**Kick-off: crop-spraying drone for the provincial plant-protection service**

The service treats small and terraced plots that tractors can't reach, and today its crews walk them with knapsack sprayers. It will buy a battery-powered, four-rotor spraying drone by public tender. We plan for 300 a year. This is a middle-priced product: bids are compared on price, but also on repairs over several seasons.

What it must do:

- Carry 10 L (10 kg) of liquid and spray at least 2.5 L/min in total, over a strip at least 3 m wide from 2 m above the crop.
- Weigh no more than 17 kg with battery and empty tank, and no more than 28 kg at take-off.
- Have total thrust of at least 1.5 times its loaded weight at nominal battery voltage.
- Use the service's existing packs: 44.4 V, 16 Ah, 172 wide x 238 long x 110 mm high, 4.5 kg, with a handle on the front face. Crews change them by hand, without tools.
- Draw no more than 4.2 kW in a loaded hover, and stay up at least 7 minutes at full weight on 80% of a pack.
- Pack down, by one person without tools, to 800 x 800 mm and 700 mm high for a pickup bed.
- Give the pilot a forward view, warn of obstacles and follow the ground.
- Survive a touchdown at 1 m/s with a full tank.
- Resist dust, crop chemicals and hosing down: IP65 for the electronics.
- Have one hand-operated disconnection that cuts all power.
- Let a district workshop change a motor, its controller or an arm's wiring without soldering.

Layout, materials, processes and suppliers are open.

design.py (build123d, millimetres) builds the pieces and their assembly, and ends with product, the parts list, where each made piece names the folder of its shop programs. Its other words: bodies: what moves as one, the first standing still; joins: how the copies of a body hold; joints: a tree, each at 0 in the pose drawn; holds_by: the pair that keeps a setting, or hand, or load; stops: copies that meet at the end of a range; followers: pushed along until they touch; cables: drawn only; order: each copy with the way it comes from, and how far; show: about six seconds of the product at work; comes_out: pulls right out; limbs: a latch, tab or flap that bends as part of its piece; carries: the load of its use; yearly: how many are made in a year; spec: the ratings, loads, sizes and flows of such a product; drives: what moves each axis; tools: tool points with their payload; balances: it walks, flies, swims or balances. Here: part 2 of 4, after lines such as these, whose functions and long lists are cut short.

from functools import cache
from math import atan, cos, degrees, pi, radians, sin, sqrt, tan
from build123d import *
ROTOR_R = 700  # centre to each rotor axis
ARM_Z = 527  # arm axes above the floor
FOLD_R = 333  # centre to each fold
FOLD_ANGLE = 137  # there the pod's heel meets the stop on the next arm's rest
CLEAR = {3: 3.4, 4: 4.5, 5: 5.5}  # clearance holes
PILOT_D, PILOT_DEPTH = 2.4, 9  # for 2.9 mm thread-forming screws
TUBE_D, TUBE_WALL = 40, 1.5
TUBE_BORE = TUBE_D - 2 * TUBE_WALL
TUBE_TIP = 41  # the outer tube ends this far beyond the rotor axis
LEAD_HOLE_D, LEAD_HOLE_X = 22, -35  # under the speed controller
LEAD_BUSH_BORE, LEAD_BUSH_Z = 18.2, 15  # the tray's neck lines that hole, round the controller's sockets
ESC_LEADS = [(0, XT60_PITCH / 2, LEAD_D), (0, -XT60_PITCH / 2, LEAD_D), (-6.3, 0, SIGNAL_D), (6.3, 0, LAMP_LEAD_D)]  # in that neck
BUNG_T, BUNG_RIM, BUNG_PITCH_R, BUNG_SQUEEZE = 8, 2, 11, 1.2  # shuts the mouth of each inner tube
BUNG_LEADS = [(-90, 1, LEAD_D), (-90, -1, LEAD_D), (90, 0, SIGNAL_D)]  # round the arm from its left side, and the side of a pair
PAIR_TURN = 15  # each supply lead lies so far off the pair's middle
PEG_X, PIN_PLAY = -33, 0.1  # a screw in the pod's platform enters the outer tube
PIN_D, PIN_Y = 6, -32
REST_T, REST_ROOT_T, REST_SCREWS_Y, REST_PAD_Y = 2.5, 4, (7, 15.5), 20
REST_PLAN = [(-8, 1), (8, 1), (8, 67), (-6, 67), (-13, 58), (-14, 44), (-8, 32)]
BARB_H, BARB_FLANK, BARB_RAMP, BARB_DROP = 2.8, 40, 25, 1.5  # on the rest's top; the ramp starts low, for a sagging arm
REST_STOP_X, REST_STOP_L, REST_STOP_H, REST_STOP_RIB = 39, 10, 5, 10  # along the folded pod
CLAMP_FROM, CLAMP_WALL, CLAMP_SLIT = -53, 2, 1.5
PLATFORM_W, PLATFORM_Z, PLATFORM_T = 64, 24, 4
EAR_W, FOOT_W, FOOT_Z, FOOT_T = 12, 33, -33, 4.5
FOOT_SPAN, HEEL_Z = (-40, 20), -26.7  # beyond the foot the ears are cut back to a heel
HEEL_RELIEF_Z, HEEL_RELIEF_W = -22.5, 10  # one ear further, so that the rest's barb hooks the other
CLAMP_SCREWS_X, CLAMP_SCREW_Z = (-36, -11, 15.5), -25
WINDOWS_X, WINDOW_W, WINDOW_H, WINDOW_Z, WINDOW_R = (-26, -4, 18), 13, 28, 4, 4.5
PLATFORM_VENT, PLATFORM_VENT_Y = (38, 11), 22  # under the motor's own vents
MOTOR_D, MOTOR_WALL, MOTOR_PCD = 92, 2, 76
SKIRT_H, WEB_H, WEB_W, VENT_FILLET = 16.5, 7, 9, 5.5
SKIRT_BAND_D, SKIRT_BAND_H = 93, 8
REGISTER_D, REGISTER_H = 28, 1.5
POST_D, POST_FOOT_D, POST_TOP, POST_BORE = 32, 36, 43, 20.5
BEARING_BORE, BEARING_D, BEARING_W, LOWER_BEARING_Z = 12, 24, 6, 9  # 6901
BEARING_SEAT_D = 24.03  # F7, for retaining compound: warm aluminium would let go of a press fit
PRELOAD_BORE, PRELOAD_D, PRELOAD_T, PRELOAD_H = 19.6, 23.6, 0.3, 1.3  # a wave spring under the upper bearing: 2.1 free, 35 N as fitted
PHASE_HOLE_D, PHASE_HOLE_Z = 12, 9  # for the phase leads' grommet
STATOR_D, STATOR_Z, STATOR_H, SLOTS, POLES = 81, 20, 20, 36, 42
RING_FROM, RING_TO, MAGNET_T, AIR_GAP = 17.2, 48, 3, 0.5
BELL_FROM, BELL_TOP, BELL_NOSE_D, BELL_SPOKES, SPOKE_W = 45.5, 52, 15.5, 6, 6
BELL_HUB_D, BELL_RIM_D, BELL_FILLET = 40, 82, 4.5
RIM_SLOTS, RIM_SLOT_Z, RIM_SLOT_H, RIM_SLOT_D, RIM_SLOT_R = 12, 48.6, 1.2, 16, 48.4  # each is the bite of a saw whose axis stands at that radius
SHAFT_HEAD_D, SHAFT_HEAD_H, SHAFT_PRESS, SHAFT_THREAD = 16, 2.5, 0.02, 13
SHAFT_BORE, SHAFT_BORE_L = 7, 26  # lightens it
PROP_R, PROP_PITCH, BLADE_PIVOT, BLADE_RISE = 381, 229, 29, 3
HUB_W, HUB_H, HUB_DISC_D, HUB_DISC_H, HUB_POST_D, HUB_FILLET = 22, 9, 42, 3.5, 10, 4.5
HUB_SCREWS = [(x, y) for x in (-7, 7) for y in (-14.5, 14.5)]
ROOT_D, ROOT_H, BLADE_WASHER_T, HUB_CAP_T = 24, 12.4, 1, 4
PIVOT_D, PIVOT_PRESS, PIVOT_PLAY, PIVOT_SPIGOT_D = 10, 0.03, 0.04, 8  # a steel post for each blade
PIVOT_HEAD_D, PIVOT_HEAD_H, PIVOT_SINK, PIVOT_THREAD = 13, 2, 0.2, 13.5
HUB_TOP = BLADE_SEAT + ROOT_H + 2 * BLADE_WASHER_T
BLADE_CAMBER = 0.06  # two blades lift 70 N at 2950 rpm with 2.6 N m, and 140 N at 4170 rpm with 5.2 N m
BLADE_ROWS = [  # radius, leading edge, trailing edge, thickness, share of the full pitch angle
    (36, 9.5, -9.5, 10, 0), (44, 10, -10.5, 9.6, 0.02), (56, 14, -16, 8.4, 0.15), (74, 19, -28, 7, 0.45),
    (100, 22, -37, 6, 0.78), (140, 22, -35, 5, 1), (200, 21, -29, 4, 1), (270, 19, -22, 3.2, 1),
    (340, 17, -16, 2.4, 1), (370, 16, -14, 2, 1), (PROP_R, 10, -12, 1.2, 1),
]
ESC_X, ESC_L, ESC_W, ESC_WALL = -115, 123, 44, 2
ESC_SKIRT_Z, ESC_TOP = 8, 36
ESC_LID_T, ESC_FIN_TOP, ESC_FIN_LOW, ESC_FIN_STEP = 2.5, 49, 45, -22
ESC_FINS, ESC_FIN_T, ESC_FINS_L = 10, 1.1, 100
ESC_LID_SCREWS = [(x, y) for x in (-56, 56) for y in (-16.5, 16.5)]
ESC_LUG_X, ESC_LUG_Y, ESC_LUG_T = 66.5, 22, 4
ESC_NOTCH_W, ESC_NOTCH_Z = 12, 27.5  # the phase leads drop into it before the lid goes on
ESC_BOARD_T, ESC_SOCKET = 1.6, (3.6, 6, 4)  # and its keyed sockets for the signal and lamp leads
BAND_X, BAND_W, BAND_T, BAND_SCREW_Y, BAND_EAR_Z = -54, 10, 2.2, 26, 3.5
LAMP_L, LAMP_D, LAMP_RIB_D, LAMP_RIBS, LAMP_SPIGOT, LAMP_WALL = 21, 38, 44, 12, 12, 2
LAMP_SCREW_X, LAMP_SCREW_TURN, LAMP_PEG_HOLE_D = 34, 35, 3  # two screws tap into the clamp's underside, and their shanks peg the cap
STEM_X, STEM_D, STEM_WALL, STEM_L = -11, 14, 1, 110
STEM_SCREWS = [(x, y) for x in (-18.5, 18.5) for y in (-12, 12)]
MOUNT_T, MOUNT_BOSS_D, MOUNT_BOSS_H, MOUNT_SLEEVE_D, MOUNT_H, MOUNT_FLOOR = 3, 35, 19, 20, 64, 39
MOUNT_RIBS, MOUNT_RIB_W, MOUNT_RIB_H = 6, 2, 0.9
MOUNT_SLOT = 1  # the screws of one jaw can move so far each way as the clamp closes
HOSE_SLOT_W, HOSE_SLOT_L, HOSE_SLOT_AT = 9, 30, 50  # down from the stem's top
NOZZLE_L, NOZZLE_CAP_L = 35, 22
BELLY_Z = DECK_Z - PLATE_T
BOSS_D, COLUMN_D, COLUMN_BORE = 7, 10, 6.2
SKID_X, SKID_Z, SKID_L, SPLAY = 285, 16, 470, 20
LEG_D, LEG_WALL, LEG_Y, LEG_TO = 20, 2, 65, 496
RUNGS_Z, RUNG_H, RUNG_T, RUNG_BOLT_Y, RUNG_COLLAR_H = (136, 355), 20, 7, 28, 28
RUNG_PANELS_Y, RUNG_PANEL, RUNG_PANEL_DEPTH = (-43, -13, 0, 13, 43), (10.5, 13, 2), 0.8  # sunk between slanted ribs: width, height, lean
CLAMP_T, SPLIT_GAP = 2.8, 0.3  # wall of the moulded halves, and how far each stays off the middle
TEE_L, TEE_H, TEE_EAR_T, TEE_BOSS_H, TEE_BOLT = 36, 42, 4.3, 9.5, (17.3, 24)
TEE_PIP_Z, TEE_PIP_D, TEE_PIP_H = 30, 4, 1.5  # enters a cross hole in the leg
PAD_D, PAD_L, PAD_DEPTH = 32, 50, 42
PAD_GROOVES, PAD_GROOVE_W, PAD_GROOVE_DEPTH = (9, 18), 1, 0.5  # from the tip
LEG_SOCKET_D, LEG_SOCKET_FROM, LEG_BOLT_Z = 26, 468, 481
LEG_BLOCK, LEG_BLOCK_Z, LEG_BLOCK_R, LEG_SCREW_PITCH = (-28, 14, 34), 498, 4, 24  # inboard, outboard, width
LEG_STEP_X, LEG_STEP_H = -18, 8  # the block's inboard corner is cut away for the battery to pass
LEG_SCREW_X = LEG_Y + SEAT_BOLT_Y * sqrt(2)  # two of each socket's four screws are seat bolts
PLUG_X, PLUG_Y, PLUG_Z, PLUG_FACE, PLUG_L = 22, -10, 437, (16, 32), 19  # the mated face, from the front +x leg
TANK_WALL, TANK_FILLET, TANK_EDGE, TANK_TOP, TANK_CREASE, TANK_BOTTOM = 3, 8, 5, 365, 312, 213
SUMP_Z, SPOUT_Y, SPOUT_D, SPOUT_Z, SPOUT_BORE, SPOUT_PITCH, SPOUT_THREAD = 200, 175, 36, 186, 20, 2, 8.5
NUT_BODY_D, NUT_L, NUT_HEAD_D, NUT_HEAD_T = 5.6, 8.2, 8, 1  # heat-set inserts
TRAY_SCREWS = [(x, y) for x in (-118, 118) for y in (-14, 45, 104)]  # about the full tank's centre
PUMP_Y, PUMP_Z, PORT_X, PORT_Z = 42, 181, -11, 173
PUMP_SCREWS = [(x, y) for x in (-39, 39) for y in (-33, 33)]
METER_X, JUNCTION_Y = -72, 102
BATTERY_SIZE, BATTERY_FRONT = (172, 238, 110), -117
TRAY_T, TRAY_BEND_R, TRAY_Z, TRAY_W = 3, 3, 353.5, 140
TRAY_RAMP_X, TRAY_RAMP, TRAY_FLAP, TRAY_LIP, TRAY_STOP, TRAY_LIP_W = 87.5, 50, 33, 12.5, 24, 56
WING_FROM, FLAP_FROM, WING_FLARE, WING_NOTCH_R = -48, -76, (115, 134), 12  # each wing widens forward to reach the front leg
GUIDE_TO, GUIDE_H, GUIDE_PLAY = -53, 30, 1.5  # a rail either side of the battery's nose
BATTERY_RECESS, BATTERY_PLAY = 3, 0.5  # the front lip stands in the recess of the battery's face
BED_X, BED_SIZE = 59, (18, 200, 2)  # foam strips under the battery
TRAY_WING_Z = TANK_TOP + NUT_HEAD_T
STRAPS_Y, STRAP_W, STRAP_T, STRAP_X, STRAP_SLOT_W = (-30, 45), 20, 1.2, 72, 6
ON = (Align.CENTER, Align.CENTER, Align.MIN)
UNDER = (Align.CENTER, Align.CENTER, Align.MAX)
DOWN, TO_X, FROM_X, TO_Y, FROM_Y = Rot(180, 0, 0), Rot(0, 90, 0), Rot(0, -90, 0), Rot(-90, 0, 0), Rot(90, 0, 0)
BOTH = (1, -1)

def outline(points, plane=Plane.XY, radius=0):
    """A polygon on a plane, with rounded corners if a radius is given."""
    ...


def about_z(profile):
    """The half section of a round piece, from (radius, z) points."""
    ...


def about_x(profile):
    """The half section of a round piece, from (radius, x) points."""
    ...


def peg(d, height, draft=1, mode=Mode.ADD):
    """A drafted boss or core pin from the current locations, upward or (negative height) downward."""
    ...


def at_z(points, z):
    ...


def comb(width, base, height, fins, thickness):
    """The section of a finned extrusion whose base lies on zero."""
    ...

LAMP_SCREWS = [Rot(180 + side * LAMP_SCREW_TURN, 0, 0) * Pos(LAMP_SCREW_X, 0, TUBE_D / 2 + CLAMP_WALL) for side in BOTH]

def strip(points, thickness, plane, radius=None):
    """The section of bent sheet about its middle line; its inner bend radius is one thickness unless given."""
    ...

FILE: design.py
# The folded neighbour's pod, seen from the fold whose rest it lies on; it comes in toward its own -y
FOLDED_POD = Pos(-FOLD_R, 0, 0) * Rot(0, 0, 90) * Pos(FOLD_R, PIN_Y, 0) * Rot(0, 0, -FOLD_ANGLE) * Pos(ROTOR_R - FOLD_R, -PIN_Y, 0)


def rest_slab(top, bottom):
    """A layer between two heights that follows the barb, which lies along the folded pod."""
    foot = -CLAMP_SLIT / 2 - 0.2
    crest = foot + BARB_H / tan(radians(BARB_FLANK))
    toe = crest + 1 + (BARB_H + BARB_DROP) / tan(radians(BARB_RAMP))
    line = [(-150, 0), (foot, 0), (crest, BARB_H), (crest + 1, BARB_H), (toe, -BARB_DROP), (150, -BARB_DROP)]
    with BuildPart() as layer:
        extrude(outline([(y, z + top) for y, z in line] + [(y, z + bottom) for y, z in line[::-1]], Plane(FOLDED_POD * Plane.YZ.location)), 200, both=True)
    return layer.part


def make_arm_rest():
    """A sprung tongue: the folded neighbour's heel rides over its barb and meets its stop, and about 25 N pulls it out again."""
    with BuildPart() as rest:
        extrude(outline(REST_PLAN, radius=2), 10, both=True)
        add(rest_slab(0, -REST_T), mode=Mode.INTERSECT)
        (left, front), (right, _) = REST_PLAN[:2]
        extrude(outline([(left, front), (right, front), (right, REST_PAD_Y), (left, REST_PAD_Y)], Plane.XY.offset(-REST_T), 2), REST_T - REST_ROOT_T, taper=5)
        with BuildSketch(Plane(FOLDED_POD)) as stop:
            with Locations((REST_STOP_X, -EAR_W / 2)):
                Rectangle(REST_STOP_L, REST_T, align=(Align.CENTER, Align.MAX))
                Rectangle(REST_T, REST_STOP_RIB, align=(Align.CENTER, Align.MAX))
        extrude(stop.sketch, REST_STOP_H, taper=4)
        with Locations(*[(0, y, 0) for y in REST_SCREWS_Y]):
            peg(CLEAR[3] + 0.1, -REST_ROOT_T, 0.7, Mode.SUBTRACT)
    return rest.part


# Pods

MOTOR_SCREWS = [(x * MOTOR_PCD / sqrt(8), y * MOTOR_PCD / sqrt(8)) for x in BOTH for y in BOTH]
ESC_LUG_SCREWS = [(ESC_X + ESC_LUG_X, side * ESC_LUG_Y) for side in BOTH]
FOOT_SCREWS = [(STEM_X + x, y) for x, y in STEM_SCREWS]


def clamp_section(spare=0):
    """The extrusion, still closed: ring, platform, ears and foot; spare is left in the bore."""
    with BuildSketch(Plane.YZ) as section:
        Circle(TUBE_D / 2 + CLAMP_WALL)
        with Locations((0, PLATFORM_Z)):
            Rectangle(PLATFORM_W, PLATFORM_T, align=(Align.CENTER, Align.MAX))
            Rectangle(26, 9, align=(Align.CENTER, Align.MAX))
        with Locations((0, FOOT_Z)):
            Rectangle(FOOT_W, FOOT_T, align=(Align.CENTER, Align.MIN))
            Rectangle(EAR_W, -FOOT_Z, align=(Align.CENTER, Align.MIN))
        Circle(TUBE_D / 2 - spare, mode=Mode.SUBTRACT)
    return section.sketch


def make_pod_clamp():
    length, middle = TUBE_TIP - CLAMP_FROM, (TUBE_TIP + CLAMP_FROM) / 2
    with BuildPart() as clamp:
        extrude(Pos(CLAMP_FROM, 0, 0) * clamp_section(), length)
        with Locations((middle, 0, 0)):
            Box(length, CLAMP_SLIT, -FOOT_Z, align=UNDER, mode=Mode.SUBTRACT)
        with Locations((FOOT_SPAN[0] - length / 2, 0, HEEL_Z), (FOOT_SPAN[1] + length / 2, 0, HEEL_Z)):
            Box(length, FOOT_W, 10, align=UNDER, mode=Mode.SUBTRACT)
        with BuildSketch(Plane.XY.offset(HEEL_RELIEF_Z)):
            with Locations((FOOT_SPAN[1] + length / 2, HEEL_RELIEF_W / 2)):
                SlotOverall(length, HEEL_RELIEF_W)
        extrude(amount=HEEL_Z - HEEL_RELIEF_Z, mode=Mode.SUBTRACT)
        with BuildSketch(Plane.XZ):
            with Locations(*[(x, WINDOW_Z) for x in WINDOWS_X]):
                RectangleRounded(WINDOW_W, WINDOW_H, WINDOW_R)
        extrude(amount=TUBE_D, both=True, mode=Mode.SUBTRACT)
        with BuildSketch(Plane.XY.offset(PLATFORM_Z)):
            with Locations((0, PLATFORM_VENT_Y), (0, -PLATFORM_VENT_Y)):
                SlotOverall(*PLATFORM_VENT)
        extrude(amount=-PLATFORM_T, mode=Mode.SUBTRACT)
        with Locations((0, 0, PLATFORM_Z)):
            Cylinder(REGISTER_D / 2 + 0.05, REGISTER_H + 0.3, align=UNDER, mode=Mode.SUBTRACT)
        for points, d in ((MOTOR_SCREWS, CLEAR[4]), (ESC_LUG_SCREWS, 3)):
            with Locations(*at_z(points, PLATFORM_Z)):
                Cylinder(d / 2, PLATFORM_T, align=UNDER, mode=Mode.SUBTRACT)
        with Locations((PEG_X, 0, 0)):
            Cylinder(1.5, PLATFORM_Z, align=ON, mode=Mode.SUBTRACT)
        with Locations(*LAMP_SCREWS):
            Cylinder(PILOT_D / 2, 3 * CLAMP_WALL, mode=Mode.SUBTRACT)
        with Locations(*at_z(FOOT_SCREWS, FOOT_Z)):
            Cylinder(1.5, FOOT_T, align=ON, mode=Mode.SUBTRACT)
        for turn, d in ((TO_Y, CLEAR[3]), (FROM_Y, 3)):  # clear through one ear, tapped in the other
            with Locations(*[Pos(x, 0, CLAMP_SCREW_Z) * turn for x in CLAMP_SCREWS_X]):
                Cylinder(d / 2, EAR_W / 2, align=ON, mode=Mode.SUBTRACT)
    return clamp.part


def spoke_windows(inner_d, outer_d, spokes, width, radius, start=0):
    with BuildSketch() as windows:
        Circle(outer_d / 2)
        Circle(inner_d / 2, mode=Mode.SUBTRACT)
        with PolarLocations(outer_d / 2, spokes, start):
            Rectangle(outer_d, width, mode=Mode.SUBTRACT)
        fillet(windows.vertices().filter_by(lambda v: abs(v.Y) > 1e-6 or start == 0), radius)
    return windows.sketch


def base_vents():
    return spoke_windows(POST_FOOT_D, MOTOR_D - 2 * MOTOR_WALL, 4, WEB_W, VENT_FILLET, 45)


def bell_vents():
    return spoke_windows(BELL_HUB_D, BELL_RIM_D, BELL_SPOKES, SPOKE_W, BELL_FILLET)


UPPER_BEARING_Z = POST_TOP - BEARING_W
PRELOAD_Z = UPPER_BEARING_Z - PRELOAD_H


def make_motor_base():
    """Skirt, four webs and the post for the stator and both bearings; thrust and preload both draw the lower one against its shoulder."""
    r, band, seat, lower = MOTOR_D / 2, SKIRT_BAND_D / 2, BEARING_SEAT_D / 2, LOWER_BEARING_Z + BEARING_W
    with BuildPart() as base:
        revolve(about_z([
            (seat + 0.4, -REGISTER_H), (REGISTER_D / 2 - 0.4, -REGISTER_H), (REGISTER_D / 2, 0.4 - REGISTER_H), (REGISTER_D / 2, 0),
            (band - 1, 0), (band, 1), (band, SKIRT_BAND_H), (r, SKIRT_BAND_H), (r, SKIRT_H),
            (r - MOTOR_WALL, SKIRT_H), (r - MOTOR_WALL, WEB_H), (POST_FOOT_D / 2, WEB_H), (POST_FOOT_D / 2, STATOR_Z), (POST_D / 2, STATOR_Z), (POST_D / 2, POST_TOP - 0.8),
            (POST_D / 2 - 0.8, POST_TOP), (seat + 0.4, POST_TOP), (seat, POST_TOP - 0.4), (seat, PRELOAD_Z), (POST_BORE / 2, PRELOAD_Z),
            (POST_BORE / 2, lower), (seat, lower), (seat, 0.4 - REGISTER_H),
        ]), Axis.Z)
        extrude(base_vents(), WEB_H, mode=Mode.SUBTRACT)
        with Locations(*MOTOR_SCREWS):
            Cylinder(2, WEB_H, align=ON, mode=Mode.SUBTRACT)
        with Locations(Pos(-r, 0, PHASE_HOLE_Z) * TO_X):
            Cylinder(PHASE_HOLE_D / 2, 4 * MOTOR_WALL, mode=Mode.SUBTRACT)
    return base.part


BELL_SPIGOT_D = MOTOR_D - 2 * MOTOR_WALL - 0.06


def make_bell():
    """Balanced with its magnet ring and shaft to G6.3 by dabs of putty."""
    r, bore = MOTOR_D / 2, BEARING_BORE / 2
    with BuildPart() as bell:
        revolve(about_z([
            (bore, POST_TOP), (BELL_NOSE_D / 2, POST_TOP), (BELL_NOSE_D / 2, BELL_FROM), (BELL_SPIGOT_D / 2 - 0.5, BELL_FROM), (BELL_SPIGOT_D / 2, BELL_FROM + 0.5),
            (BELL_SPIGOT_D / 2, RING_TO), (r, RING_TO), (r, BELL_TOP - 2), (r - 2, BELL_TOP), (bore + 0.4, BELL_TOP), (bore, BELL_TOP - 0.4),
        ]), Axis.Z)
        extrude(bell_vents(), BELL_TOP, mode=Mode.SUBTRACT)
        with Locations((0, 0, RIM_SLOT_Z)):
            with PolarLocations(RIM_SLOT_R, RIM_SLOTS, 180 / RIM_SLOTS):
                Cylinder(RIM_SLOT_D / 2, RIM_SLOT_H, align=ON, mode=Mode.SUBTRACT)
        with Locations(*HUB_SCREWS):
            Cylinder(1.5, BELL_TOP, align=ON, mode=Mode.SUBTRACT)
    return bell.part


SHAFT_FROM = LOWER_BEARING_Z + 0.3


def make_motor_shaft():
    """A light press centres the bell, and the screw clamps it between the head and the upper bearing; no torque passes. The head centres the hub."""
    r, tight, head, top = BEARING_BORE / 2, (BEARING_BORE + SHAFT_PRESS) / 2, SHAFT_HEAD_D / 2, BELL_TOP + SHAFT_HEAD_H
    with BuildPart() as shaft:
        revolve(about_z([
            (2.5, SHAFT_FROM), (r - 0.5, SHAFT_FROM), (r, SHAFT_FROM + 0.5), (r, POST_TOP), (tight, POST_TOP + 0.5), (tight, BELL_TOP),
            (head, BELL_TOP), (head, top - 0.5), (head - 0.5, top), (0, top), (0, SHAFT_FROM + SHAFT_THREAD), (2.5, SHAFT_FROM + SHAFT_THREAD),
        ]), Axis.Z)
        with Locations((0, 0, top)):
            Cylinder(SHAFT_BORE / 2, SHAFT_BORE_L, align=UNDER, mode=Mode.SUBTRACT)
    return shaft.part


SPACER_D, SPACER_BORE, SPACER_L = 15, 12.2, UPPER_BEARING_Z - LOWER_BEARING_Z - BEARING_W


def make_bearing_spacer():
    """Stands between the inner rings; the wave spring takes up the scatter of its length, and it grows with the post when warm."""
    with BuildPart() as spacer:
        Cylinder(SPACER_D / 2, SPACER_L, align=ON)
        Cylinder(SPACER_BORE / 2, SPACER_L, align=ON, mode=Mode.SUBTRACT)
    return spacer.part


def hub_bar():
    with BuildSketch() as bar:
        SlotCenterToCenter(2 * BLADE_PIVOT, HUB_W)
    return bar.sketch


def hub_foot():
    with BuildSketch() as foot:
        add(hub_bar())
        Circle(HUB_DISC_D / 2)
        fillet([v for v in foot.vertices() if abs(v.X) < HUB_DISC_D / 2 and abs(abs(v.Y) - HUB_W / 2) < 0.01], HUB_FILLET)
    return foot.sketch


HUB_THREAD = 10
PIVOTS = [(BLADE_PIVOT, 0), (-BLADE_PIVOT, 0)]


def make_propeller_hub():
    with BuildPart() as hub:
        extrude(hub_foot(), HUB_DISC_H)
        extrude(hub_bar(), HUB_H)
        Cylinder(HUB_POST_D / 2, HUB_TOP, align=ON)
        Cylinder(SHAFT_HEAD_D / 2 + 0.03, SHAFT_HEAD_H + 0.3, align=ON, mode=Mode.SUBTRACT)
        with Locations(*HUB_SCREWS):
            Cylinder(CLEAR[3] / 2, HUB_DISC_H, align=ON, mode=Mode.SUBTRACT)
        with Locations(*PIVOTS):
            Cylinder(PIVOT_D / 2, HUB_H, align=ON, mode=Mode.SUBTRACT)
            Cylinder(PIVOT_HEAD_D / 2 + 0.2, PIVOT_SINK + PIVOT_HEAD_H, align=ON, mode=Mode.SUBTRACT)
        with Locations((0, 0, HUB_TOP)):
            Cylinder(2, HUB_THREAD, align=UNDER, mode=Mode.SUBTRACT)
    return hub.part


PIVOT_TOP = HUB_TOP + HUB_CAP_T - 0.1  # the bolt draws the cap down on the post's shoulder


def blade_post_section():
    """From the tip to the head: spigot, journal and press seat, each with a lead-in."""
    spigot, journal, tight, seat = (PIVOT_SPIGOT_D - PIVOT_PLAY) / 2, (PIVOT_D - PIVOT_PLAY) / 2, (PIVOT_D + PIVOT_PRESS) / 2, PIVOT_SINK + PIVOT_HEAD_H
    return [
        (spigot - 0.5, PIVOT_TOP), (spigot, PIVOT_TOP - 0.5), (spigot, HUB_TOP), (journal - 0.3, HUB_TOP), (journal, HUB_TOP - 0.3),
        (journal, HUB_H), (tight, HUB_H - 0.5), (tight, seat), (PIVOT_HEAD_D / 2, seat), (PIVOT_HEAD_D / 2, PIVOT_SINK),
    ]


def make_blade_post():
    """Pressed up through the hub; it locates washers, blade and cap, and carries the blade's pull in double shear."""
    with BuildPart() as post:
        revolve(about_z([(0, PIVOT_TOP), *blade_post_section(), (0, PIVOT_SINK)]), Axis.Z)
        with Locations((0, 0, PIVOT_TOP)):
            Cylinder(2.5, PIVOT_THREAD, align=UNDER, mode=Mode.SUBTRACT)
    return post.part


def make_hub_cap():
    with BuildPart() as cap:
        extrude(hub_bar(), HUB_CAP_T)
        Cylinder(CLEAR[4] / 2, HUB_CAP_T, align=ON, mode=Mode.SUBTRACT)
        with Locations(*PIVOTS):
            Cylinder(PIVOT_SPIGOT_D / 2, HUB_CAP_T, align=ON, mode=Mode.SUBTRACT)
    return cap.part


def esc_plan(inset=0):
    with BuildSketch(Plane.XY.offset(PLATFORM_Z)) as plan:
        RectangleRounded(ESC_L - 2 * inset, ESC_W - 2 * inset, 4.5 - inset)
    return plan.sketch


def make_controller_tray():
    """A saddle on the tube with a potting well above it."""
    up, down = ESC_TOP - PLATFORM_Z, ESC_SKIRT_Z - PLATFORM_Z
    with BuildPart() as tray:
        for reach in (up, down):
            extrude(esc_plan(), reach, taper=1)
        with BuildSketch(Plane.XY.offset(PLATFORM_Z)) as lugs:
            with Locations(*[(ESC_LUG_X - 4, side * ESC_LUG_Y) for side in BOTH]):
                SlotCenterToCenter(8, 8)
        extrude(lugs.sketch, ESC_LUG_T)
        with BuildSketch(Plane.XY.offset(PLATFORM_Z)) as ears:
            with Locations(*[(BAND_X, side * (BAND_SCREW_Y - 2.5)) for side in BOTH]):
                SlotCenterToCenter(5, BOSS_D, rotation=90)
        extrude(ears.sketch, down, taper=1)
        extrude(esc_plan(ESC_WALL + 0.2), up, taper=-0.5, mode=Mode.SUBTRACT)
        extrude(Pos(0, 0, -ESC_WALL) * esc_plan(ESC_WALL + 0.2), down, taper=-0.5, mode=Mode.SUBTRACT)
        with Locations(TO_X):
            Cylinder(TUBE_D / 2, 2 * ESC_L, mode=Mode.SUBTRACT)
        with Locations(*at_z(ESC_LID_SCREWS, PLATFORM_Z)):
            peg(8.4, up, 0.5)
        with Locations(*at_z(ESC_LID_SCREWS, ESC_TOP)):
            peg(PILOT_D, -PILOT_DEPTH, 0.5, Mode.SUBTRACT)
        with Locations(*[(BAND_X, side * BAND_SCREW_Y, ESC_SKIRT_Z) for side in BOTH]):
            peg(PILOT_D, PILOT_DEPTH + 3, 0.5, Mode.SUBTRACT)
        with Locations(*[(ESC_LUG_X, side * ESC_LUG_Y, PLATFORM_Z) for side in BOTH]):
            Cylinder(CLEAR[3] / 2, ESC_LUG_T, align=ON, mode=Mode.SUBTRACT)
        with Locations((LEAD_HOLE_X, 0, PLATFORM_Z - ESC_WALL)):
            peg(LEAD_HOLE_D - 0.3, LEAD_BUSH_Z - PLATFORM_Z + ESC_WALL)
        with Locations((LEAD_HOLE_X, 0, LEAD_BUSH_Z)):
            peg(LEAD_BUSH_BORE + 0.3, PLATFORM_Z - LEAD_BUSH_Z, mode=Mode.SUBTRACT)
        notch = ESC_NOTCH_W / 2
        extrude(outline([(-notch, ESC_NOTCH_Z), (notch, ESC_NOTCH_Z), (notch + 0.5, ESC_TOP), (-notch - 0.5, ESC_TOP)], Plane.YZ.offset(ESC_L / 2)), 4, both=True, mode=Mode.SUBTRACT)
    return tray.part


LID_SECTION = comb(ESC_W, ESC_LID_T, ESC_FIN_TOP - ESC_TOP, ESC_FINS, ESC_FIN_T)


def make_controller_lid():
    """The finned heat sink; its fins stand higher at the inner end."""
    low, top, end = ESC_FIN_LOW - ESC_TOP, ESC_FIN_TOP - ESC_TOP, ESC_FINS_L / 2
    ramp = lambda z: z - ESC_LID_T
    side = [(-ESC_L, 0), (ESC_L, 0), (ESC_L, ESC_LID_T), (end, ESC_LID_T), (end - ramp(low), low), (ESC_FIN_STEP + top - low, low), (ESC_FIN_STEP, top), (ramp(top) - end, top), (-end, ESC_LID_T), (-ESC_L, ESC_LID_T)]
    with BuildPart() as lid:
        extrude(outline(LID_SECTION, Plane.YZ), ESC_L / 2, both=True)
        extrude(outline(side, Plane.XZ), ESC_W, both=True, mode=Mode.INTERSECT)
        with Locations(*ESC_LID_SCREWS):
            Cylinder(CLEAR[3] / 2, ESC_LID_T, align=ON, mode=Mode.SUBTRACT)
    return lid.part


def make_controller_band():
    r, top = TUBE_D / 2, ESC_SKIRT_Z - 0.6
    with BuildPart() as band:
        with BuildSketch(Plane.YZ):
            Circle(r + BAND_T)
            split(bisect_by=Plane.XZ, keep=Keep.TOP)
            Polygon((-r - BAND_T, 0), (r + BAND_T, 0), (r + BAND_T + 0.1, BAND_EAR_Z), (BAND_SCREW_Y + 4, BAND_EAR_Z), (BAND_SCREW_Y + 4.1, top), (-BAND_SCREW_Y - 4.1, top), (-BAND_SCREW_Y - 4, BAND_EAR_Z), (-r - BAND_T - 0.1, BAND_EAR_Z), align=None)
            Circle(r, mode=Mode.SUBTRACT)
            Polygon((-r, 0), (r, 0), (r + 0.15, top), (-r - 0.15, top), align=None, mode=Mode.SUBTRACT)
        extrude(amount=BAND_W, both=True)
        extrude(outline([(-BAND_W / 2, top), (BAND_W / 2, top), (BAND_W / 2 - 0.6, -r - 4), (0.6 - BAND_W / 2, -r - 4)], Plane.XZ), TUBE_D, both=True, mode=Mode.INTERSECT)
        with Locations(*[(0, side * BAND_SCREW_Y, top) for side in BOTH]):
            peg(CLEAR[3] + 0.1, BAND_EAR_Z - top, 0.7, Mode.SUBTRACT)
    return band.part


LAMP_BORE = TUBE_BORE - 0.3 - 2 * LAMP_WALL
LAMP_ROOM = [(LAMP_BORE / 2 + 0.12, -LAMP_SPIGOT), (LAMP_BORE / 2, 0), (LAMP_BORE / 2 - 0.4, LAMP_L - 6), (LAMP_BORE / 2 - 4, LAMP_L - LAMP_WALL), (0, LAMP_L - LAMP_WALL)]
LAMP_PEG_HOLES = [FROM_X * Pos(-TUBE_TIP, 0, 0) * screw for screw in LAMP_SCREWS]

def lamp_moulding():
    r, spigot = LAMP_D / 2, LAMP_BORE / 2 + LAMP_WALL
    with BuildPart() as cap:
        revolve(about_z([(0, LAMP_L), (r - 5, LAMP_L), (r - 0.5, LAMP_L - 5), (r, 2), (LAMP_RIB_D / 2, 2), (LAMP_RIB_D / 2, 0), (spigot, 0), (spigot - 0.12, -LAMP_SPIGOT), (0, -LAMP_SPIGOT)]), Axis.Z)
        for k in range(LAMP_RIBS):
            plane = Plane.XZ.rotated((0, 0, 360 * k / LAMP_RIBS))
            loft([outline([(r - 4, -w), (reach, -w), (reach, w), (r - 4, w)], Plane((0, 0, z), x_dir=plane.x_dir, z_dir=(0, 0, 1))) for z, reach, w in ((2, LAMP_RIB_D / 2 - 0.2, 1), (LAMP_L - 9, LAMP_RIB_D / 2 - 0.7, 0.8), (LAMP_L - 2.5, r - 1.8, 0.7))], ruled=True)
        revolve(about_z([(0, -LAMP_SPIGOT), *LAMP_ROOM]), Axis.Z, mode=Mode.SUBTRACT)
    return cap.part


def make_lamp_cap():
    """A clear ribbed cup in the tube's end; it pulls out once its screws are, so that pod and sleeve can come off."""
    with BuildPart() as cap:
        add(lamp_moulding())
        with Locations(*LAMP_PEG_HOLES):
            Cylinder(LAMP_PEG_HOLE_D / 2, PILOT_DEPTH, align=UNDER, mode=Mode.SUBTRACT)
    return cap.part


def make_stem_mount():
    """z = 0 on the clamp's foot."""
    boss, sleeve, r = MOUNT_BOSS_D / 2, MOUNT_SLEEVE_D / 2, STEM_D / 2
    with BuildPart() as mount:
        with BuildSketch():
            RectangleRounded(48, FOOT_W + 4, 5)
            with Locations(*STEM_SCREWS[::2]):
                Circle(CLEAR[3] / 2, mode=Mode.SUBTRACT)
            with Locations(*STEM_SCREWS[1::2]):
                SlotCenterToCenter(2 * MOUNT_SLOT, CLEAR[3], rotation=90, mode=Mode.SUBTRACT)
        extrude(amount=-MOUNT_T)
        with BuildSketch(Plane.XY.offset(-MOUNT_T)) as ribs:
            with PolarLocations(boss + MOUNT_RIB_H - 1.5, MOUNT_RIBS):
                Rectangle(3, MOUNT_RIB_W)
        extrude(ribs.sketch, MOUNT_T + 2 - MOUNT_BOSS_H, taper=1)
        revolve(about_z([(0, -MOUNT_T), (boss, -MOUNT_T), (boss - 0.5, 1 - MOUNT_BOSS_H), (boss - 1.5, -MOUNT_BOSS_H), (sleeve + 0.5, -MOUNT_BOSS_H), (sleeve - 0.4, -MOUNT_H), (0, -MOUNT_H)]), Axis.Z)
        revolve(about_z([(0, 0), (boss - 2.5, 0), (boss - 3, 2.5 - MOUNT_BOSS_H), (sleeve - 2, 2.5 - MOUNT_BOSS_H), (sleeve - 2.5, 2.5 - MOUNT_FLOOR), (0, 2.5 - MOUNT_FLOOR)]), Axis.Z, mode=Mode.SUBTRACT)
        revolve(about_z([(0, -MOUNT_FLOOR), (r + 0.03, -MOUNT_FLOOR), (r + 0.27, -MOUNT_H), (0, -MOUNT_H)]), Axis.Z, mode=Mode.SUBTRACT)
    return mount.part


def make_nozzle_stem():
    with BuildPart() as stem:
        Cylinder(STEM_D / 2, STEM_L, align=UNDER)
        Cylinder(STEM_D / 2 - STEM_WALL, STEM_L, align=UNDER, mode=Mode.SUBTRACT)
        with BuildSketch(Plane.YZ):
            with Locations((0, -HOSE_SLOT_AT)):
                SlotOverall(HOSE_SLOT_L, HOSE_SLOT_W, rotation=90)
        extrude(amount=-STEM_D, mode=Mode.SUBTRACT)
    return stem.part


# Landing gear and battery tray

SIDES = [Rot(0, 0, turn) * Pos(SKID_X, 0, SKID_Z) * Rot(0, -SPLAY, 0) for turn in (0, 180)]
LEGS = [side * Pos(0, y, 0) for side in SIDES for y in (-LEG_Y, LEG_Y)]
LEG_HOLES_Z = (TEE_PIP_Z, *RUNGS_Z, LEG_BOLT_Z)


def make_leg():
    with BuildPart() as leg:
        with BuildSketch(Plane.XY.offset(LEG_D / 2)):
            Circle(LEG_D / 2)
            Circle(LEG_D / 2 - LEG_WALL, mode=Mode.SUBTRACT)
        extrude(amount=LEG_TO - LEG_D / 2)
        with Locations(*[Pos(0, 0, z) * TO_X for z in LEG_HOLES_Z]):
            Cylinder(2.1, 2 * LEG_D, mode=Mode.SUBTRACT)
    return leg.part


def make_skid():
    with BuildPart() as skid:
        with BuildSketch(Plane.XZ):
            Circle(LEG_D / 2)
            Circle(LEG_D / 2 - LEG_WALL, mode=Mode.SUBTRACT)
        extrude(amount=SKID_L / 2, both=True)
    return skid.part


PAD_WAIST = 18  # from the tip to the widest place


def make_skid_pad():
    """z = 0 at the skid's end."""
    r, tip = PAD_D / 2, PAD_L - PAD_DEPTH
    with BuildPart() as pad:
        with BuildSketch(Plane.XZ):
            with BuildLine():
                Polyline((r - 7, tip), (0, tip), (0, 0), (LEG_D / 2 - 0.2, 0), (LEG_D / 2 - 0.2, 1 - PAD_DEPTH), (LEG_D / 2 + 0.5, -PAD_DEPTH), (r - 3, -PAD_DEPTH), (r - 2.4, -24), (r, tip - PAD_WAIST), (r - 0.3, tip - 7))
                RadiusArc((r - 0.3, tip - 7), (r - 7, tip), -7.2)
            make_face()
        revolve(axis=Axis.Z)
        for z in (tip - groove for groove in PAD_GROOVES):
            root, half = r - 0.2 - PAD_GROOVE_DEPTH, PAD_GROOVE_W / 2
            revolve(about_z([(root, z), (r + PAD_GROOVE_DEPTH, z - 2 * half), (r + PAD_GROOVE_DEPTH, z + 2 * half)]), Axis.Z, mode=Mode.SUBTRACT)
    return pad.part


def half_shell_ends(low, high, top):
    """The drafted sides of a half shell that lies on z = SPLIT_GAP."""
    lean = top * tan(radians(1.5))
    return [(low, SPLIT_GAP), (high, SPLIT_GAP), (high - lean, top), (low + lean, top)]


def tee_bores(reach=60):
    with BuildPart() as bores:
        with Locations(TO_X):
            Cylinder(LEG_D / 2, 2 * reach)
        with Locations(TO_Y * Rot(0, 0, 90)):
            Cylinder(LEG_D / 2, reach, align=ON)
    return bores.part


def make_tee_half():
    """Two of these clamp a leg (along y) to the skid (along x)."""
    r, x, y = LEG_D / 2 + CLAMP_T, *TEE_BOLT
    with BuildPart() as run:
        with Locations(TO_X):
            Cylinder(r + 0.3, TEE_L + 2)
        extrude(outline(half_shell_ends(-TEE_L / 2, TEE_L / 2, r + 1), Plane.XZ), 2 * r, both=True, mode=Mode.INTERSECT)
    with BuildPart() as branch:
        with Locations(TO_Y * Rot(0, 0, 90)):
            Cylinder(r, TEE_H, align=ON)
        extrude(outline(half_shell_ends(-1, TEE_H, r + 1), Plane.YZ), 2 * r, both=True, mode=Mode.INTERSECT)
    with BuildPart() as tee:
        add([run.part, branch.part])
        ears = [(TEE_L / 2 - 2, 6), (x + 4.8, y - 5), (x + 4.8, y + 4), (r - 2, TEE_H - 4)]
        extrude(outline(ears + [(-u, v) for u, v in ears[::-1]], Plane.XY.offset(SPLIT_GAP), 3), TEE_EAR_T - SPLIT_GAP, taper=1.5)
        add(tee_bores(), mode=Mode.SUBTRACT)
        with Locations((0, TEE_PIP_Z, LEG_D / 2 + 0.2)):
            peg(TEE_PIP_D, -TEE_PIP_H - 0.2, 3)
        with Locations((x, y, TEE_EAR_T)):
            peg(CLEAR[3] + 0.1, SPLIT_GAP - TEE_EAR_T, 0.7, Mode.SUBTRACT)
        with Locations((-x, y, TEE_EAR_T)):  # the other half's screw goes into this boss
            peg(BOSS_D - 0.4, TEE_BOSS_H - TEE_EAR_T)
        with Locations((-x, y, SPLIT_GAP)):
            peg(PILOT_D + 0.05, TEE_BOSS_H - SPLIT_GAP, 0.5, Mode.SUBTRACT)
    return tee.part


RUNG_PAD = LEG_D / 2 + CLAMP_T + 0.7


def rung_hollows(reach=40):
    """The two leg seats and the bar's pockets."""
    with BuildPart() as hollows:
        with Locations(*[Pos(side * LEG_Y, 0, 0) * TO_Y * Rot(0, 0, 90) for side in BOTH]):
            Cylinder(LEG_D / 2, 2 * reach)
        with BuildSketch(Plane.XY.offset(SPLIT_GAP)) as pockets:
            RectangleRounded(2 * LEG_Y - LEG_D - 2 * CLAMP_T, RUNG_H - 2 * CLAMP_T, 1.5)
            with Locations((RUNG_BOLT_Y, 0), (-RUNG_BOLT_Y, 0)):
                Circle(4.6, mode=Mode.SUBTRACT)
        extrude(pockets.sketch, RUNG_T - CLAMP_T - SPLIT_GAP, taper=1.5)
    return hollows.part


def make_rung_half():
    """Two of these are bolted through both legs of a side."""
    r = LEG_D / 2 + CLAMP_T
    with BuildPart() as rung:
        with Locations(*[Pos(side * LEG_Y, 0, 0) * TO_Y * Rot(0, 0, 90) for side in BOTH]):
            Cylinder(r, RUNG_COLLAR_H + 2)
        extrude(outline(half_shell_ends(-RUNG_COLLAR_H / 2, RUNG_COLLAR_H / 2, r + 1), Plane.YZ), 2 * LEG_Y, both=True, mode=Mode.INTERSECT)
        extrude(outline(half_shell_ends(-RUNG_H / 2, RUNG_H / 2, RUNG_T), Plane.YZ), LEG_Y, both=True)
        with Locations(*[(side * LEG_Y, 0, RUNG_T) for side in BOTH]):
            peg(10, RUNG_PAD - RUNG_T, 3)
        add(rung_hollows(), mode=Mode.SUBTRACT)
        w, h, lean = RUNG_PANEL
        for x in RUNG_PANELS_Y:
            panel = [(x - w / 2 - lean, -h / 2), (x + w / 2 - lean, -h / 2), (x + w / 2 + lean, h / 2), (x - w / 2 + lean, h / 2)]
            extrude(outline(panel, Plane.XY.offset(RUNG_T), 1), -RUNG_PANEL_DEPTH, mode=Mode.SUBTRACT)
        with Locations(*[(side * x, 0, SPLIT_GAP) for side in BOTH for x in (LEG_Y, RUNG_BOLT_Y)]):
            peg(CLEAR[4] + 0.2, RUNG_PAD, 0.7, Mode.SUBTRACT)
    return rung.part


LEG_SOCKET_TOP = (BELLY_Z - SKID_Z) / cos(radians(SPLAY)) - LEG_BLOCK_Z  # where the leg's axis meets the plate
LEG_SOCKET_FACE = Pos(0, 0, LEG_SOCKET_TOP) * Rot(0, SPLAY, 0)
LEG_SOCKET_TAPS = [(LEG_SCREW_X - SKID_X + (BELLY_Z - SKID_Z) * tan(radians(SPLAY)) + a * LEG_SCREW_PITCH / 2, b * LEG_SCREW_PITCH / 2) for a in BOTH for b in BOTH]
LEG_SOCKET_THREAD = 12.2


def leg_block():
    inboard, outboard, width = LEG_BLOCK
    return outline([(inboard, -width / 2), (outboard, -width / 2), (outboard, width / 2), (inboard, width / 2)], radius=LEG_BLOCK_R)


def make_leg_socket():
    """A wedge under the lower plate with a sleeve for the leg; z = 0 where they meet."""
    with BuildPart() as socket:
        extrude(leg_block(), 2 * LEG_SOCKET_TOP)
        split(bisect_by=Plane(LEG_SOCKET_FACE), keep=Keep.BOTTOM)
        with Locations((LEG_STEP_X, 0, 0)):
            Box(*[LEG_BLOCK[2]] * 2, LEG_STEP_H, align=(Align.MAX, Align.CENTER, Align.MIN), mode=Mode.SUBTRACT)
        Cylinder(LEG_SOCKET_D / 2, LEG_BLOCK_Z - LEG_SOCKET_FROM, align=UNDER)
        with Locations((0, 0, LEG_TO - LEG_BLOCK_Z)):
            Cylinder(LEG_D / 2 + 0.05, LEG_TO - LEG_SOCKET_FROM, align=UNDER, mode=Mode.SUBTRACT)
        with Locations(Pos(0, 0, LEG_BOLT_Z - LEG_BLOCK_Z) * TO_X):
            Cylinder(2.1, 2 * LEG_SOCKET_D, mode=Mode.SUBTRACT)
        with Locations(*[LEG_SOCKET_FACE * Pos(x, y, 0) for x, y in LEG_SOCKET_TAPS]):
            Cylinder(2, LEG_SOCKET_THREAD, align=UNDER, mode=Mode.SUBTRACT)
    return socket.part


HOLDER_H, HOLDER_WALL = PLUG_FACE[1] + 6, 3
HOLDER_SCREW = Pos(-LEG_D / 2 - 6, 5, 0) * TO_Y


def make_plug_holder():
    """A slit collar on the leg with a sleeve for the battery socket, which faces the nose."""
    w, h = PLUG_FACE
    with BuildPart() as holder:
        with BuildSketch():
            Circle(LEG_D / 2 + HOLDER_WALL)
            with Locations((PLUG_X - 2, PLUG_Y + PLUG_L / 2)):
                RectangleRounded(w + 2 * HOLDER_WALL + 4, PLUG_L, 2)
            with Locations((-LEG_D / 2 - 4, 0)):
                RectangleRounded(13, 10, 1)
            Circle(LEG_D / 2, mode=Mode.SUBTRACT)
            Rectangle(3 * LEG_D, 1.5, align=(Align.MAX, Align.CENTER), mode=Mode.SUBTRACT)
        extrude(amount=HOLDER_H / 2, both=True)
        with BuildSketch(Plane.XZ):
            with Locations((PLUG_X, 0)):
                RectangleRounded(w + 0.3, h + 0.3, 3)
        extrude(amount=PLUG_L, both=True, mode=Mode.SUBTRACT)
        with Locations(HOLDER_SCREW):
            Cylinder(CLEAR[3] / 2, 12, align=UNDER, mode=Mode.SUBTRACT)
    return holder.part


def tray_lines():
    """The middle lines of the tray: across it (x, z), and along it (y, z)."""
    floor, wing, lean = TRAY_Z + TRAY_T / 2, TRAY_WING_Z + TRAY_T / 2, radians(SPLAY)
    corner = SKID_X - (wing - SKID_Z) * tan(lean) - (RUNG_PAD + TRAY_T / 2) / cos(lean)
    half = [(TRAY_RAMP_X, floor), (TRAY_RAMP_X + (wing - floor) / tan(radians(TRAY_RAMP)), wing), (corner, wing), (corner + TRAY_FLAP * sin(lean), wing - TRAY_FLAP * cos(lean))]
    front, back = BATTERY_FRONT + BATTERY_RECESS - BATTERY_PLAY - TRAY_T / 2, BATTERY_FRONT + BATTERY_SIZE[1] + BATTERY_PLAY + TRAY_T / 2
    return [(-x, z) for x, z in half[::-1]] + half, [(front, floor + TRAY_LIP), (front, floor), (back, floor), (back, floor + TRAY_STOP)]


def guide_line():
    x, floor = BATTERY_SIZE[0] / 2 + GUIDE_PLAY + TRAY_T / 2, TRAY_Z + TRAY_T / 2
    return [(-x, floor + GUIDE_H), (-x, floor), (x, floor), (x, floor + GUIDE_H)]


TRAY_FLOOR = (BATTERY_FRONT + 8, BATTERY_FRONT + BATTERY_SIZE[1] - 8)
FLAP_BOLTS = [leg * Pos(-RUNG_PAD - TRAY_T, 0, RUNGS_Z[1]) * FROM_X for leg in LEGS]
TRAY_WINDOWS, TRAY_WINDOW_W, TRAY_WINDOW_R = [(-55, 84), (45, 56)], 96, 12  # place and length; in line with the straps' slots


def tray_openings():
    with BuildSketch() as openings:
        for y, length in TRAY_WINDOWS:
            with Locations((0, y)):
                RectangleRounded(TRAY_WINDOW_W, length, TRAY_WINDOW_R)
        with Locations(*[(side * (STRAP_X + STRAP_T / 2), y) for side in BOTH for y in STRAPS_Y]):
            SlotCenterToCenter(STRAP_W + 1, STRAP_SLOT_W, rotation=90)
    return openings.sketch


def wing_notches(shift=0):
    """What the wings lack at the front, beside the guide rails; shift is how much further out their flare lies in the flat."""
    inner, outer = (x + shift for x in WING_FLARE)
    with BuildSketch() as notches:
        add(outline([(-outer, FLAP_FROM), (outer, FLAP_FROM), (inner, WING_FROM), (-inner, WING_FROM)]))
        fillet(notches.vertices().group_by(Axis.Y)[-1], WING_NOTCH_R)
    return notches.sketch


def make_battery_bed():
    with BuildPart() as bed:
        with BuildSketch():
            RectangleRounded(*BED_SIZE[:2], 3)
        extrude(amount=BED_SIZE[2])
    return bed.part


def make_battery_tray():
    """The tank hangs under its wings and the battery lies on its floor; the wings' flaps are beams from leg to leg, bolted through the upper rungs."""
    across, along = tray_lines()
    front, back = TRAY_FLOOR
    with BuildPart() as tray:
        extrude(strip(across, TRAY_T, Plane.XZ.offset(-back)), back - FLAP_FROM)
        extrude(wing_notches(), ARM_Z, mode=Mode.SUBTRACT)
        extrude(strip(along, TRAY_T, Plane.YZ), TRAY_LIP_W / 2, both=True)
        extrude(strip(guide_line(), TRAY_T, Plane.XZ.offset(-GUIDE_TO)), GUIDE_TO - front)
        with Locations((0, (front + back) / 2, TRAY_Z)):
            Box(TRAY_W, back - front, TRAY_T, align=ON)
        extrude(Pos(0, 0, TRAY_Z) * tray_openings(), TRAY_T, mode=Mode.SUBTRACT)
        with Locations(*at_z(TRAY_SCREWS, TRAY_WING_Z), *FLAP_BOLTS):
            Cylinder(CLEAR[5] / 2, 3 * TRAY_T, mode=Mode.SUBTRACT)  # a size over, for the scatter of the bends
    return tray.part


# Bought units


def make_blade_ccw():
    """Carbon-filled nylon, for a rotor that turns anticlockwise; the origin is the middle of its pivot."""
    stations = (0, 0.06, 0.25, 0.55, 0.85)
    sections = []
    for radius, lead, trail, thickness, share in BLADE_ROWS:
        twist, chord = share * atan(PROP_PITCH / (2 * pi * radius)), lead - trail
        rim = [(s, 1) for s in stations] + [(1, 0)] + [(s, -1) for s in stations[:0:-1]]
        points = []
        for s, face in rim[2:] + rim[:2]:
            half = thickness * ((1 - share) * sqrt(s * (1 - s)) + share * 1.3 * sqrt(s) * (1 - s))
            y, z = lead - s * chord, face * half + share * 4 * BLADE_CAMBER * chord * s * (1 - s)
            points.append((radius - BLADE_PIVOT, y, z + y * tan(twist) + share * BLADE_RISE))
        sections.append(Face(Wire([Edge.make_spline([Vector(p) for p in points], periodic=True, parameters=list(range(len(points) + 1)))])))
    with BuildPart() as blade:
        loft(sections)
        Cylinder(ROOT_D / 2, ROOT_H)
        Cylinder(PIVOT_D / 2, ROOT_H, mode=Mode.SUBTRACT)
    return blade.part


def make_blade_cw():
    with BuildPart() as blade:
        add(mirror(make_blade_ccw(), about=Plane.XZ, mode=Mode.PRIVATE))
    return blade.part


def make_ring(bore, outside, height):
    """A washer, a bearing ring or another plain ring, standing on z = 0."""
    with BuildPart() as ring:
        Cylinder(outside / 2, height, align=ON)
        Cylinder(bore / 2, height, align=ON, mode=Mode.SUBTRACT)
    return ring.part


def make_wave_washer(bore, outside, thickness, height):
    """Three waves, at its working height; the lower crests stand on z = 0."""
    wave, turns = (height - thickness) / 2, [radians(turn) for turn in range(0, 360, 10)]
    rims = [Edge.make_spline([(d / 2 * cos(a), d / 2 * sin(a), wave + wave * cos(3 * a)) for a in turns], periodic=True) for d in (bore, outside)]
    with BuildPart() as washer:
        extrude(Face.make_surface_from_curves(*rims), thickness, dir=(0, 0, 1))
    return washer.part


YOKE_R, COIL_R, COIL_END, TOOTH_W = 27, 38.5, 4, 2.4


def make_stator_core():
    """Laminations with 36 teeth."""
    with BuildPart() as core:
        with BuildSketch():
            Circle(STATOR_D / 2)
            Circle(STATOR_D / 2 - 1.5, mode=Mode.SUBTRACT)
            with PolarLocations(STATOR_D / 2, SLOTS, 180 / SLOTS):
                Rectangle(6, 1.6, mode=Mode.SUBTRACT)
            with PolarLocations((YOKE_R + STATOR_D / 2) / 2 - 1, SLOTS):
                Rectangle(STATOR_D / 2 - YOKE_R, TOOTH_W)
            Circle(YOKE_R)
            Circle(POST_D / 2 + 0.02, mode=Mode.SUBTRACT)
            with PolarLocations(21.5, 12):
                Circle(3, mode=Mode.SUBTRACT)
        extrude(amount=STATOR_H)
    return core.part


def make_stator_winding():
    """36 coils and the ring that links them."""
    inner = YOKE_R + 0.5
    coil = [(r, side * (r * tan(pi / SLOTS) - 0.25)) for r, side in ((inner, -1), (COIL_R, -1), (COIL_R, 1), (inner, 1))]
    with BuildPart() as winding:
        with BuildSketch(Plane.XY.offset(-COIL_END)):
            with PolarLocations(0, SLOTS):
                Polygon(*coil, align=None)
        extrude(amount=STATOR_H + 2 * COIL_END)
        with Locations((0, 0, -COIL_END)):
            add(make_ring(2 * inner + 2, 2 * inner + 10, 1.5))
        with PolarLocations((YOKE_R + COIL_R) / 2, SLOTS):
            Box(COIL_R - YOKE_R + 2, TOOTH_W, STATOR_H, align=ON, mode=Mode.SUBTRACT)
    return winding.part


def make_magnet_ring():
    """A steel ring with 42 bonded magnets; z = 0 on the clamp's platform."""
    with BuildPart() as ring:
        with Locations((0, 0, RING_FROM)):
            add(make_ring(MOTOR_D - 2 * MOTOR_WALL, MOTOR_D, RING_TO - RING_FROM))
        with BuildSketch(Plane.XY.offset(STATOR_Z)):
            with PolarLocations(STATOR_D / 2 + AIR_GAP, POLES):
                Rectangle(MAGNET_T + 0.5, 5, align=(Align.MIN, Align.CENTER))
        extrude(amount=STATOR_H)
    return ring.part


def make_controller_board():
    """Twelve power transistors under the lid, two lying capacitors, and two small sockets in the tray's neck."""
    with BuildPart() as board:
        Box(100, 37, ESC_BOARD_T, align=ON)
        with Locations(*[(LEAD_HOLE_X + x, y) for x, y, _ in ESC_LEADS[2:]]):
            Box(*ESC_SOCKET, align=UNDER)
        with Locations((0, 0, ESC_BOARD_T)):
            with GridLocations(9, 11, 4, 3):
                Box(6, 8, 4, align=ON)
        with Locations((0, 0, ESC_BOARD_T + 4)):
            Box(36, 33, ESC_TOP - PLATFORM_Z - ESC_BOARD_T - 4, align=ON)  # heat spreader and gap pad
        with Locations(*[Pos(-33, side * 12, 6.4) * TO_X for side in BOTH]):
            Cylinder(5, 26)
    return board.part


def make_lead_bung():
    """Slit to each hole: it is closed round the finished leads outside the tube, then pushed in up to its rim, and grips them."""
    with BuildPart() as bung:
        revolve(about_x([(0, -BUNG_RIM), (TUBE_D / 2, -BUNG_RIM), (TUBE_D / 2, 0), (TUBE_BORE / 2 + BUNG_SQUEEZE, 0), (TUBE_BORE / 2 + BUNG_SQUEEZE, BUNG_T - 2), (TUBE_BORE / 2 - 0.5, BUNG_T), (0, BUNG_T)]), Axis.X)
        with BuildSketch(Plane.YZ):
            for turn, side, d in BUNG_LEADS:
                with PolarLocations(BUNG_PITCH_R, 1, turn + side * PAIR_TURN):
                    Circle(d / 2)
        extrude(amount=BUNG_T, both=True, mode=Mode.SUBTRACT)
    return bung.part


def make_lamp_board():
    with BuildPart() as board:
        Cylinder(LAMP_BORE / 2 - 0.05, 1.6, align=UNDER)
        with PolarLocations(9, 6):
            Box(5, 5, 1.6, align=ON)
    return board.part


VALVE_Z, NOZZLE_BOSS, NOZZLE_SCREW_Z = -10, 11.3, 7
NOZZLE_SCREW = Pos(0, NOZZLE_BOSS, NOZZLE_SCREW_Z) * TO_Y


def make_nozzle_body():
    """An 8 mm push-in inlet inside the stem, and an anti-drip valve toward +y; z = 0 at the stem's end."""
    with BuildPart() as body:
        revolve(about_z([(STEM_D / 2, 11), (9, 11), (9, 2), (10.5, 2), (10.5, -2), (8.5, -2), (8.5, -NOZZLE_L - 8), (2, -NOZZLE_L - 8), (2, -8), (4, -8), (4, 0), (STEM_D / 2, 0)]), Axis.Z)
        with Locations(Pos(0, 0, VALVE_Z - 3) * TO_Y):
            with Locations((0, 0, 5)):
                Cylinder(10.5, 6, align=ON)
            with Locations((0, 0, 11)):
                Cylinder(15.5, 10, align=ON)
                with PolarLocations(15.5, 8):
                    Cylinder(1.3, 10, align=ON)
                Cylinder(7, 14, align=ON)
        with Locations(NOZZLE_SCREW):
            Cylinder(2.8, 4, align=UNDER)
            Cylinder(1.5, 6, align=UNDER, mode=Mode.SUBTRACT)
    return body.part


def make_nozzle_cap():
    with BuildPart() as cap:
        revolve(about_z([(8.5, 0), (13, 0), (13.5, -12), (10.5, -12), (10.5, -NOZZLE_CAP_L), (4.5, -NOZZLE_CAP_L), (4, -NOZZLE_CAP_L - 5), (0, -NOZZLE_CAP_L - 5), (0, -8), (8.5, -8)]), Axis.Z)
        for side in BOTH:
            extrude(outline([(side * x, z) for x, z in ((10, 0), (13, 0), (18, -5), (18, -NOZZLE_CAP_L), (10, -NOZZLE_CAP_L))], Plane.XZ), 2, both=True)
        Cylinder(0.75, NOZZLE_CAP_L + 5, align=UNDER, mode=Mode.SUBTRACT)
        extrude(outline([(-1.6, -NOZZLE_CAP_L - 5), (1.6, -NOZZLE_CAP_L - 5), (0, -NOZZLE_CAP_L - 2)], Plane.YZ), 5, both=True, mode=Mode.SUBTRACT)
    return cap.part


PUMP_FOOT_T, PUMP_MOTOR = 3, (28, 62)
PUMP_FOOT = TANK_BOTTOM - NUT_HEAD_T - PUMP_Z
PUMP_INLET = -64
COLLET_D = 11.9  # a push-in port's grip on 12 mm tube


def make_pump_case():
    """A brushless diaphragm pump: ribbed motor, screwed head, switch cap, feet and opposed ports."""
    port = (PORT_X, 0, PORT_Z - PUMP_Z)
    with BuildPart() as case:
        with Locations(Pos(PUMP_MOTOR[0] - 3, 0, 0) * TO_X):
            Cylinder(23.5, PUMP_MOTOR[1] - PUMP_MOTOR[0] + 3, align=ON)
        with Locations(*[Pos(x, 0, 0) * TO_X for x in range(PUMP_MOTOR[0] + 3, PUMP_MOTOR[1], 4)]):
            Cylinder(25, 2)
        with BuildSketch(Plane.XY.offset(-22)):
            with Locations((-3, 0)):
                RectangleRounded(60, 48, 5)
        extrude(amount=22 + PUMP_FOOT - PUMP_FOOT_T)
        with BuildSketch(Plane.YZ.offset(-33)):
            RectangleRounded(38, 34, 6)
        extrude(amount=-23, taper=4)
        with BuildSketch(Plane.XY.offset(-22)):
            with Locations((12, 0)):
                SlotOverall(32, 15, rotation=90)
            with Locations((-13, 9), (-13, -9)):
                SlotOverall(24, 11)
            with Locations(*[(x, y) for x in (-28, -4, 22) for y in (-20, 20)]):
                Circle(2.8)
        extrude(amount=-2.5)
        with BuildSketch(Plane.XY.offset(PUMP_FOOT)):
            Rectangle(78, 40)
            for x in (-39, 39):
                with Locations((x, 0)):
                    SlotCenterToCenter(66, 12, rotation=90)
            with Locations(*PUMP_SCREWS):
                Circle(CLEAR[4] / 2, mode=Mode.SUBTRACT)
        extrude(amount=-PUMP_FOOT_T)
        with Locations(Pos(port) * TO_Y):
            Cylinder(7, 84)
            with Locations((0, 0, 31), (0, 0, -33)):  # the ports' nuts
                add(hex_socket(19, 5, 10))
        with Locations(Pos(port) * FROM_Y):
            Cylinder(8.5, 8 - PUMP_INLET, align=ON)
        with Locations(Pos(PORT_X, PUMP_INLET, port[2]) * FROM_X):
            Cylinder(8.4, 18, align=ON)
            Cylinder(COLLET_D / 2, 18, align=ON, mode=Mode.SUBTRACT)
        with Locations(Pos(PORT_X, PUMP_INLET, port[2]) * TO_Y):
            Cylinder(4, 42 - PUMP_INLET, align=ON, mode=Mode.SUBTRACT)
        revolve(about_x([(0, 0), (4, 0), (4, 4), (11, 4), (11, 18), (4, 18), (4, 30), (19, 30), (19, 55), (4, 55), (4, 59), (0, 59)]), Axis.X, mode=Mode.SUBTRACT)
    return case.part


def make_pump_rotor():
    """Rotor, shaft and the eccentric that strokes the diaphragm."""
    with BuildPart() as rotor:
        revolve(about_x([(0, 0.1), (3.97, 0.1), (3.97, 30.5), (18.5, 30.5), (18.5, 54.5), (3.97, 54.5), (3.97, 58.9), (0, 58.9)]), Axis.X)
        with Locations(Pos(11, 0, 1.5) * TO_X):
            Cylinder(8.5, 8)
    return rotor.part


OUTLET_DROP = 32


def make_tank_outlet():
    """A screw cap with a strainer and a 12 mm push-in elbow toward -x; z = 0 on the spout's end."""
    r = SPOUT_D / 2
    with BuildPart() as outlet:
        revolve(about_z([(r, SPOUT_THREAD - 0.5), (r + 4, SPOUT_THREAD - 0.5), (r + 4, -4), (9, -5), (9, -12), (7.5, -12), (7.5, -OUTLET_DROP), (0, -OUTLET_DROP), (0, 0), (r, 0)]), Axis.Z)
        with PolarLocations(r + 4, 12):
            Cylinder(1.5, SPOUT_THREAD - 0.5, align=ON)
        Cylinder(SPOUT_BORE / 2 - 1, 26, align=ON)
        with Locations(Pos(0, 0, -OUTLET_DROP) * FROM_X):  # knuckle, port and release collar
            Sphere(10)
            Cylinder(9, 20, align=ON)
            with Locations((0, 0, 24)):
                Cylinder(7, 4, align=UNDER)
                Cylinder(9, 2, align=UNDER)
            Cylinder(6, 24, align=ON, mode=Mode.SUBTRACT)
        with Locations((0, 0, -OUTLET_DROP)):
            Cylinder(5, OUTLET_DROP + 25, align=ON, mode=Mode.SUBTRACT)
        with Locations(*[Pos(0, 0, z) * Rot(90, 0, 0) * Rot(0, turn, 0) for z, turn in ((13, 0), (18, 90), (22.5, 0))]):
            Cylinder(2, SPOUT_BORE, mode=Mode.SUBTRACT)
    return outlet.part


METER_FRONT, METER_BACK = PUMP_INLET, 52


def make_flow_meter():
    """A turbine meter in the suction line, with a push-in elbow toward +x at its front."""
    with BuildPart() as meter:
        with Locations(Pos(0, METER_FRONT - 8, 0) * TO_Y):
            Cylinder(8.5, METER_BACK - METER_FRONT + 8, align=ON)
        with Locations(*[Pos(0, y, 0) * TO_Y for y in (-32, 34)]):
            Cylinder(10, 14)
        with BuildSketch(Plane.XY.offset(9)):
            Circle(13)
            with PolarLocations(14.5, 4, 45):
                Circle(3.5)
        extrude(amount=-26)
        with Locations(Pos(0, METER_FRONT, 0) * TO_X):
            Cylinder(8.4, 18, align=ON)
            Cylinder(COLLET_D / 2, 18, align=ON, mode=Mode.SUBTRACT)
        with Locations(Pos(0, METER_FRONT, 0) * TO_Y):
            Cylinder(4.5, METER_BACK - METER_FRONT, align=ON, mode=Mode.SUBTRACT)
        with Locations(Pos(0, METER_BACK, 0) * TO_Y):
            Cylinder(6, 14, align=UNDER, mode=Mode.SUBTRACT)
    return meter.part


TEE_REACH = 20


def make_hose_tee():
    """A plug-in tee for two 8 mm hoses; its stem points to -y."""
    with BuildPart() as tee:
        with Locations(TO_X):
            Cylinder(7, 2 * TEE_REACH)
        with Locations(FROM_Y):
            Cylinder(6, JUNCTION_Y - PUMP_Y - 42, align=ON)
            Cylinder(4, JUNCTION_Y - PUMP_Y - 30, align=ON)
            Cylinder(3, JUNCTION_Y - PUMP_Y - 30, align=ON, mode=Mode.SUBTRACT)
        with Locations(TO_X):
            Cylinder(4, 2 * TEE_REACH, mode=Mode.SUBTRACT)
    return tee.part


BRANCH_L, BRANCH_PITCH = 40, 14


def make_hose_branch():
    """A push-in Y piece for 8 mm hose: one mouth toward -z, two toward +z."""
    with BuildPart() as branch:
        Cylinder(7, BRANCH_L / 2 - 4, align=UNDER)
        with BuildSketch(Plane.XY.offset(-3)):
            SlotCenterToCenter(BRANCH_PITCH, 14.4, rotation=90)
        extrude(amount=BRANCH_L / 2 - 1)
        for place in (DOWN, Pos(0, BRANCH_PITCH / 2, 0), Pos(0, -BRANCH_PITCH / 2, 0)):  # release collars
            with Locations(place * Pos(0, 0, BRANCH_L / 2)):
                Cylinder(5, 4, align=UNDER)
                Cylinder(6.8, 2, align=UNDER)
        Cylinder(4, BRANCH_L / 2, align=UNDER, mode=Mode.SUBTRACT)
        with Locations((0, 0, 2)):
            Box(6, BRANCH_PITCH + 4, 5, mode=Mode.SUBTRACT)
        with Locations((0, BRANCH_PITCH / 2, 2), (0, -BRANCH_PITCH / 2, 2)):
            Cylinder(4, BRANCH_L / 2, align=ON, mode=Mode.SUBTRACT)
    return branch.part


RADAR_FLANGE_T = 3
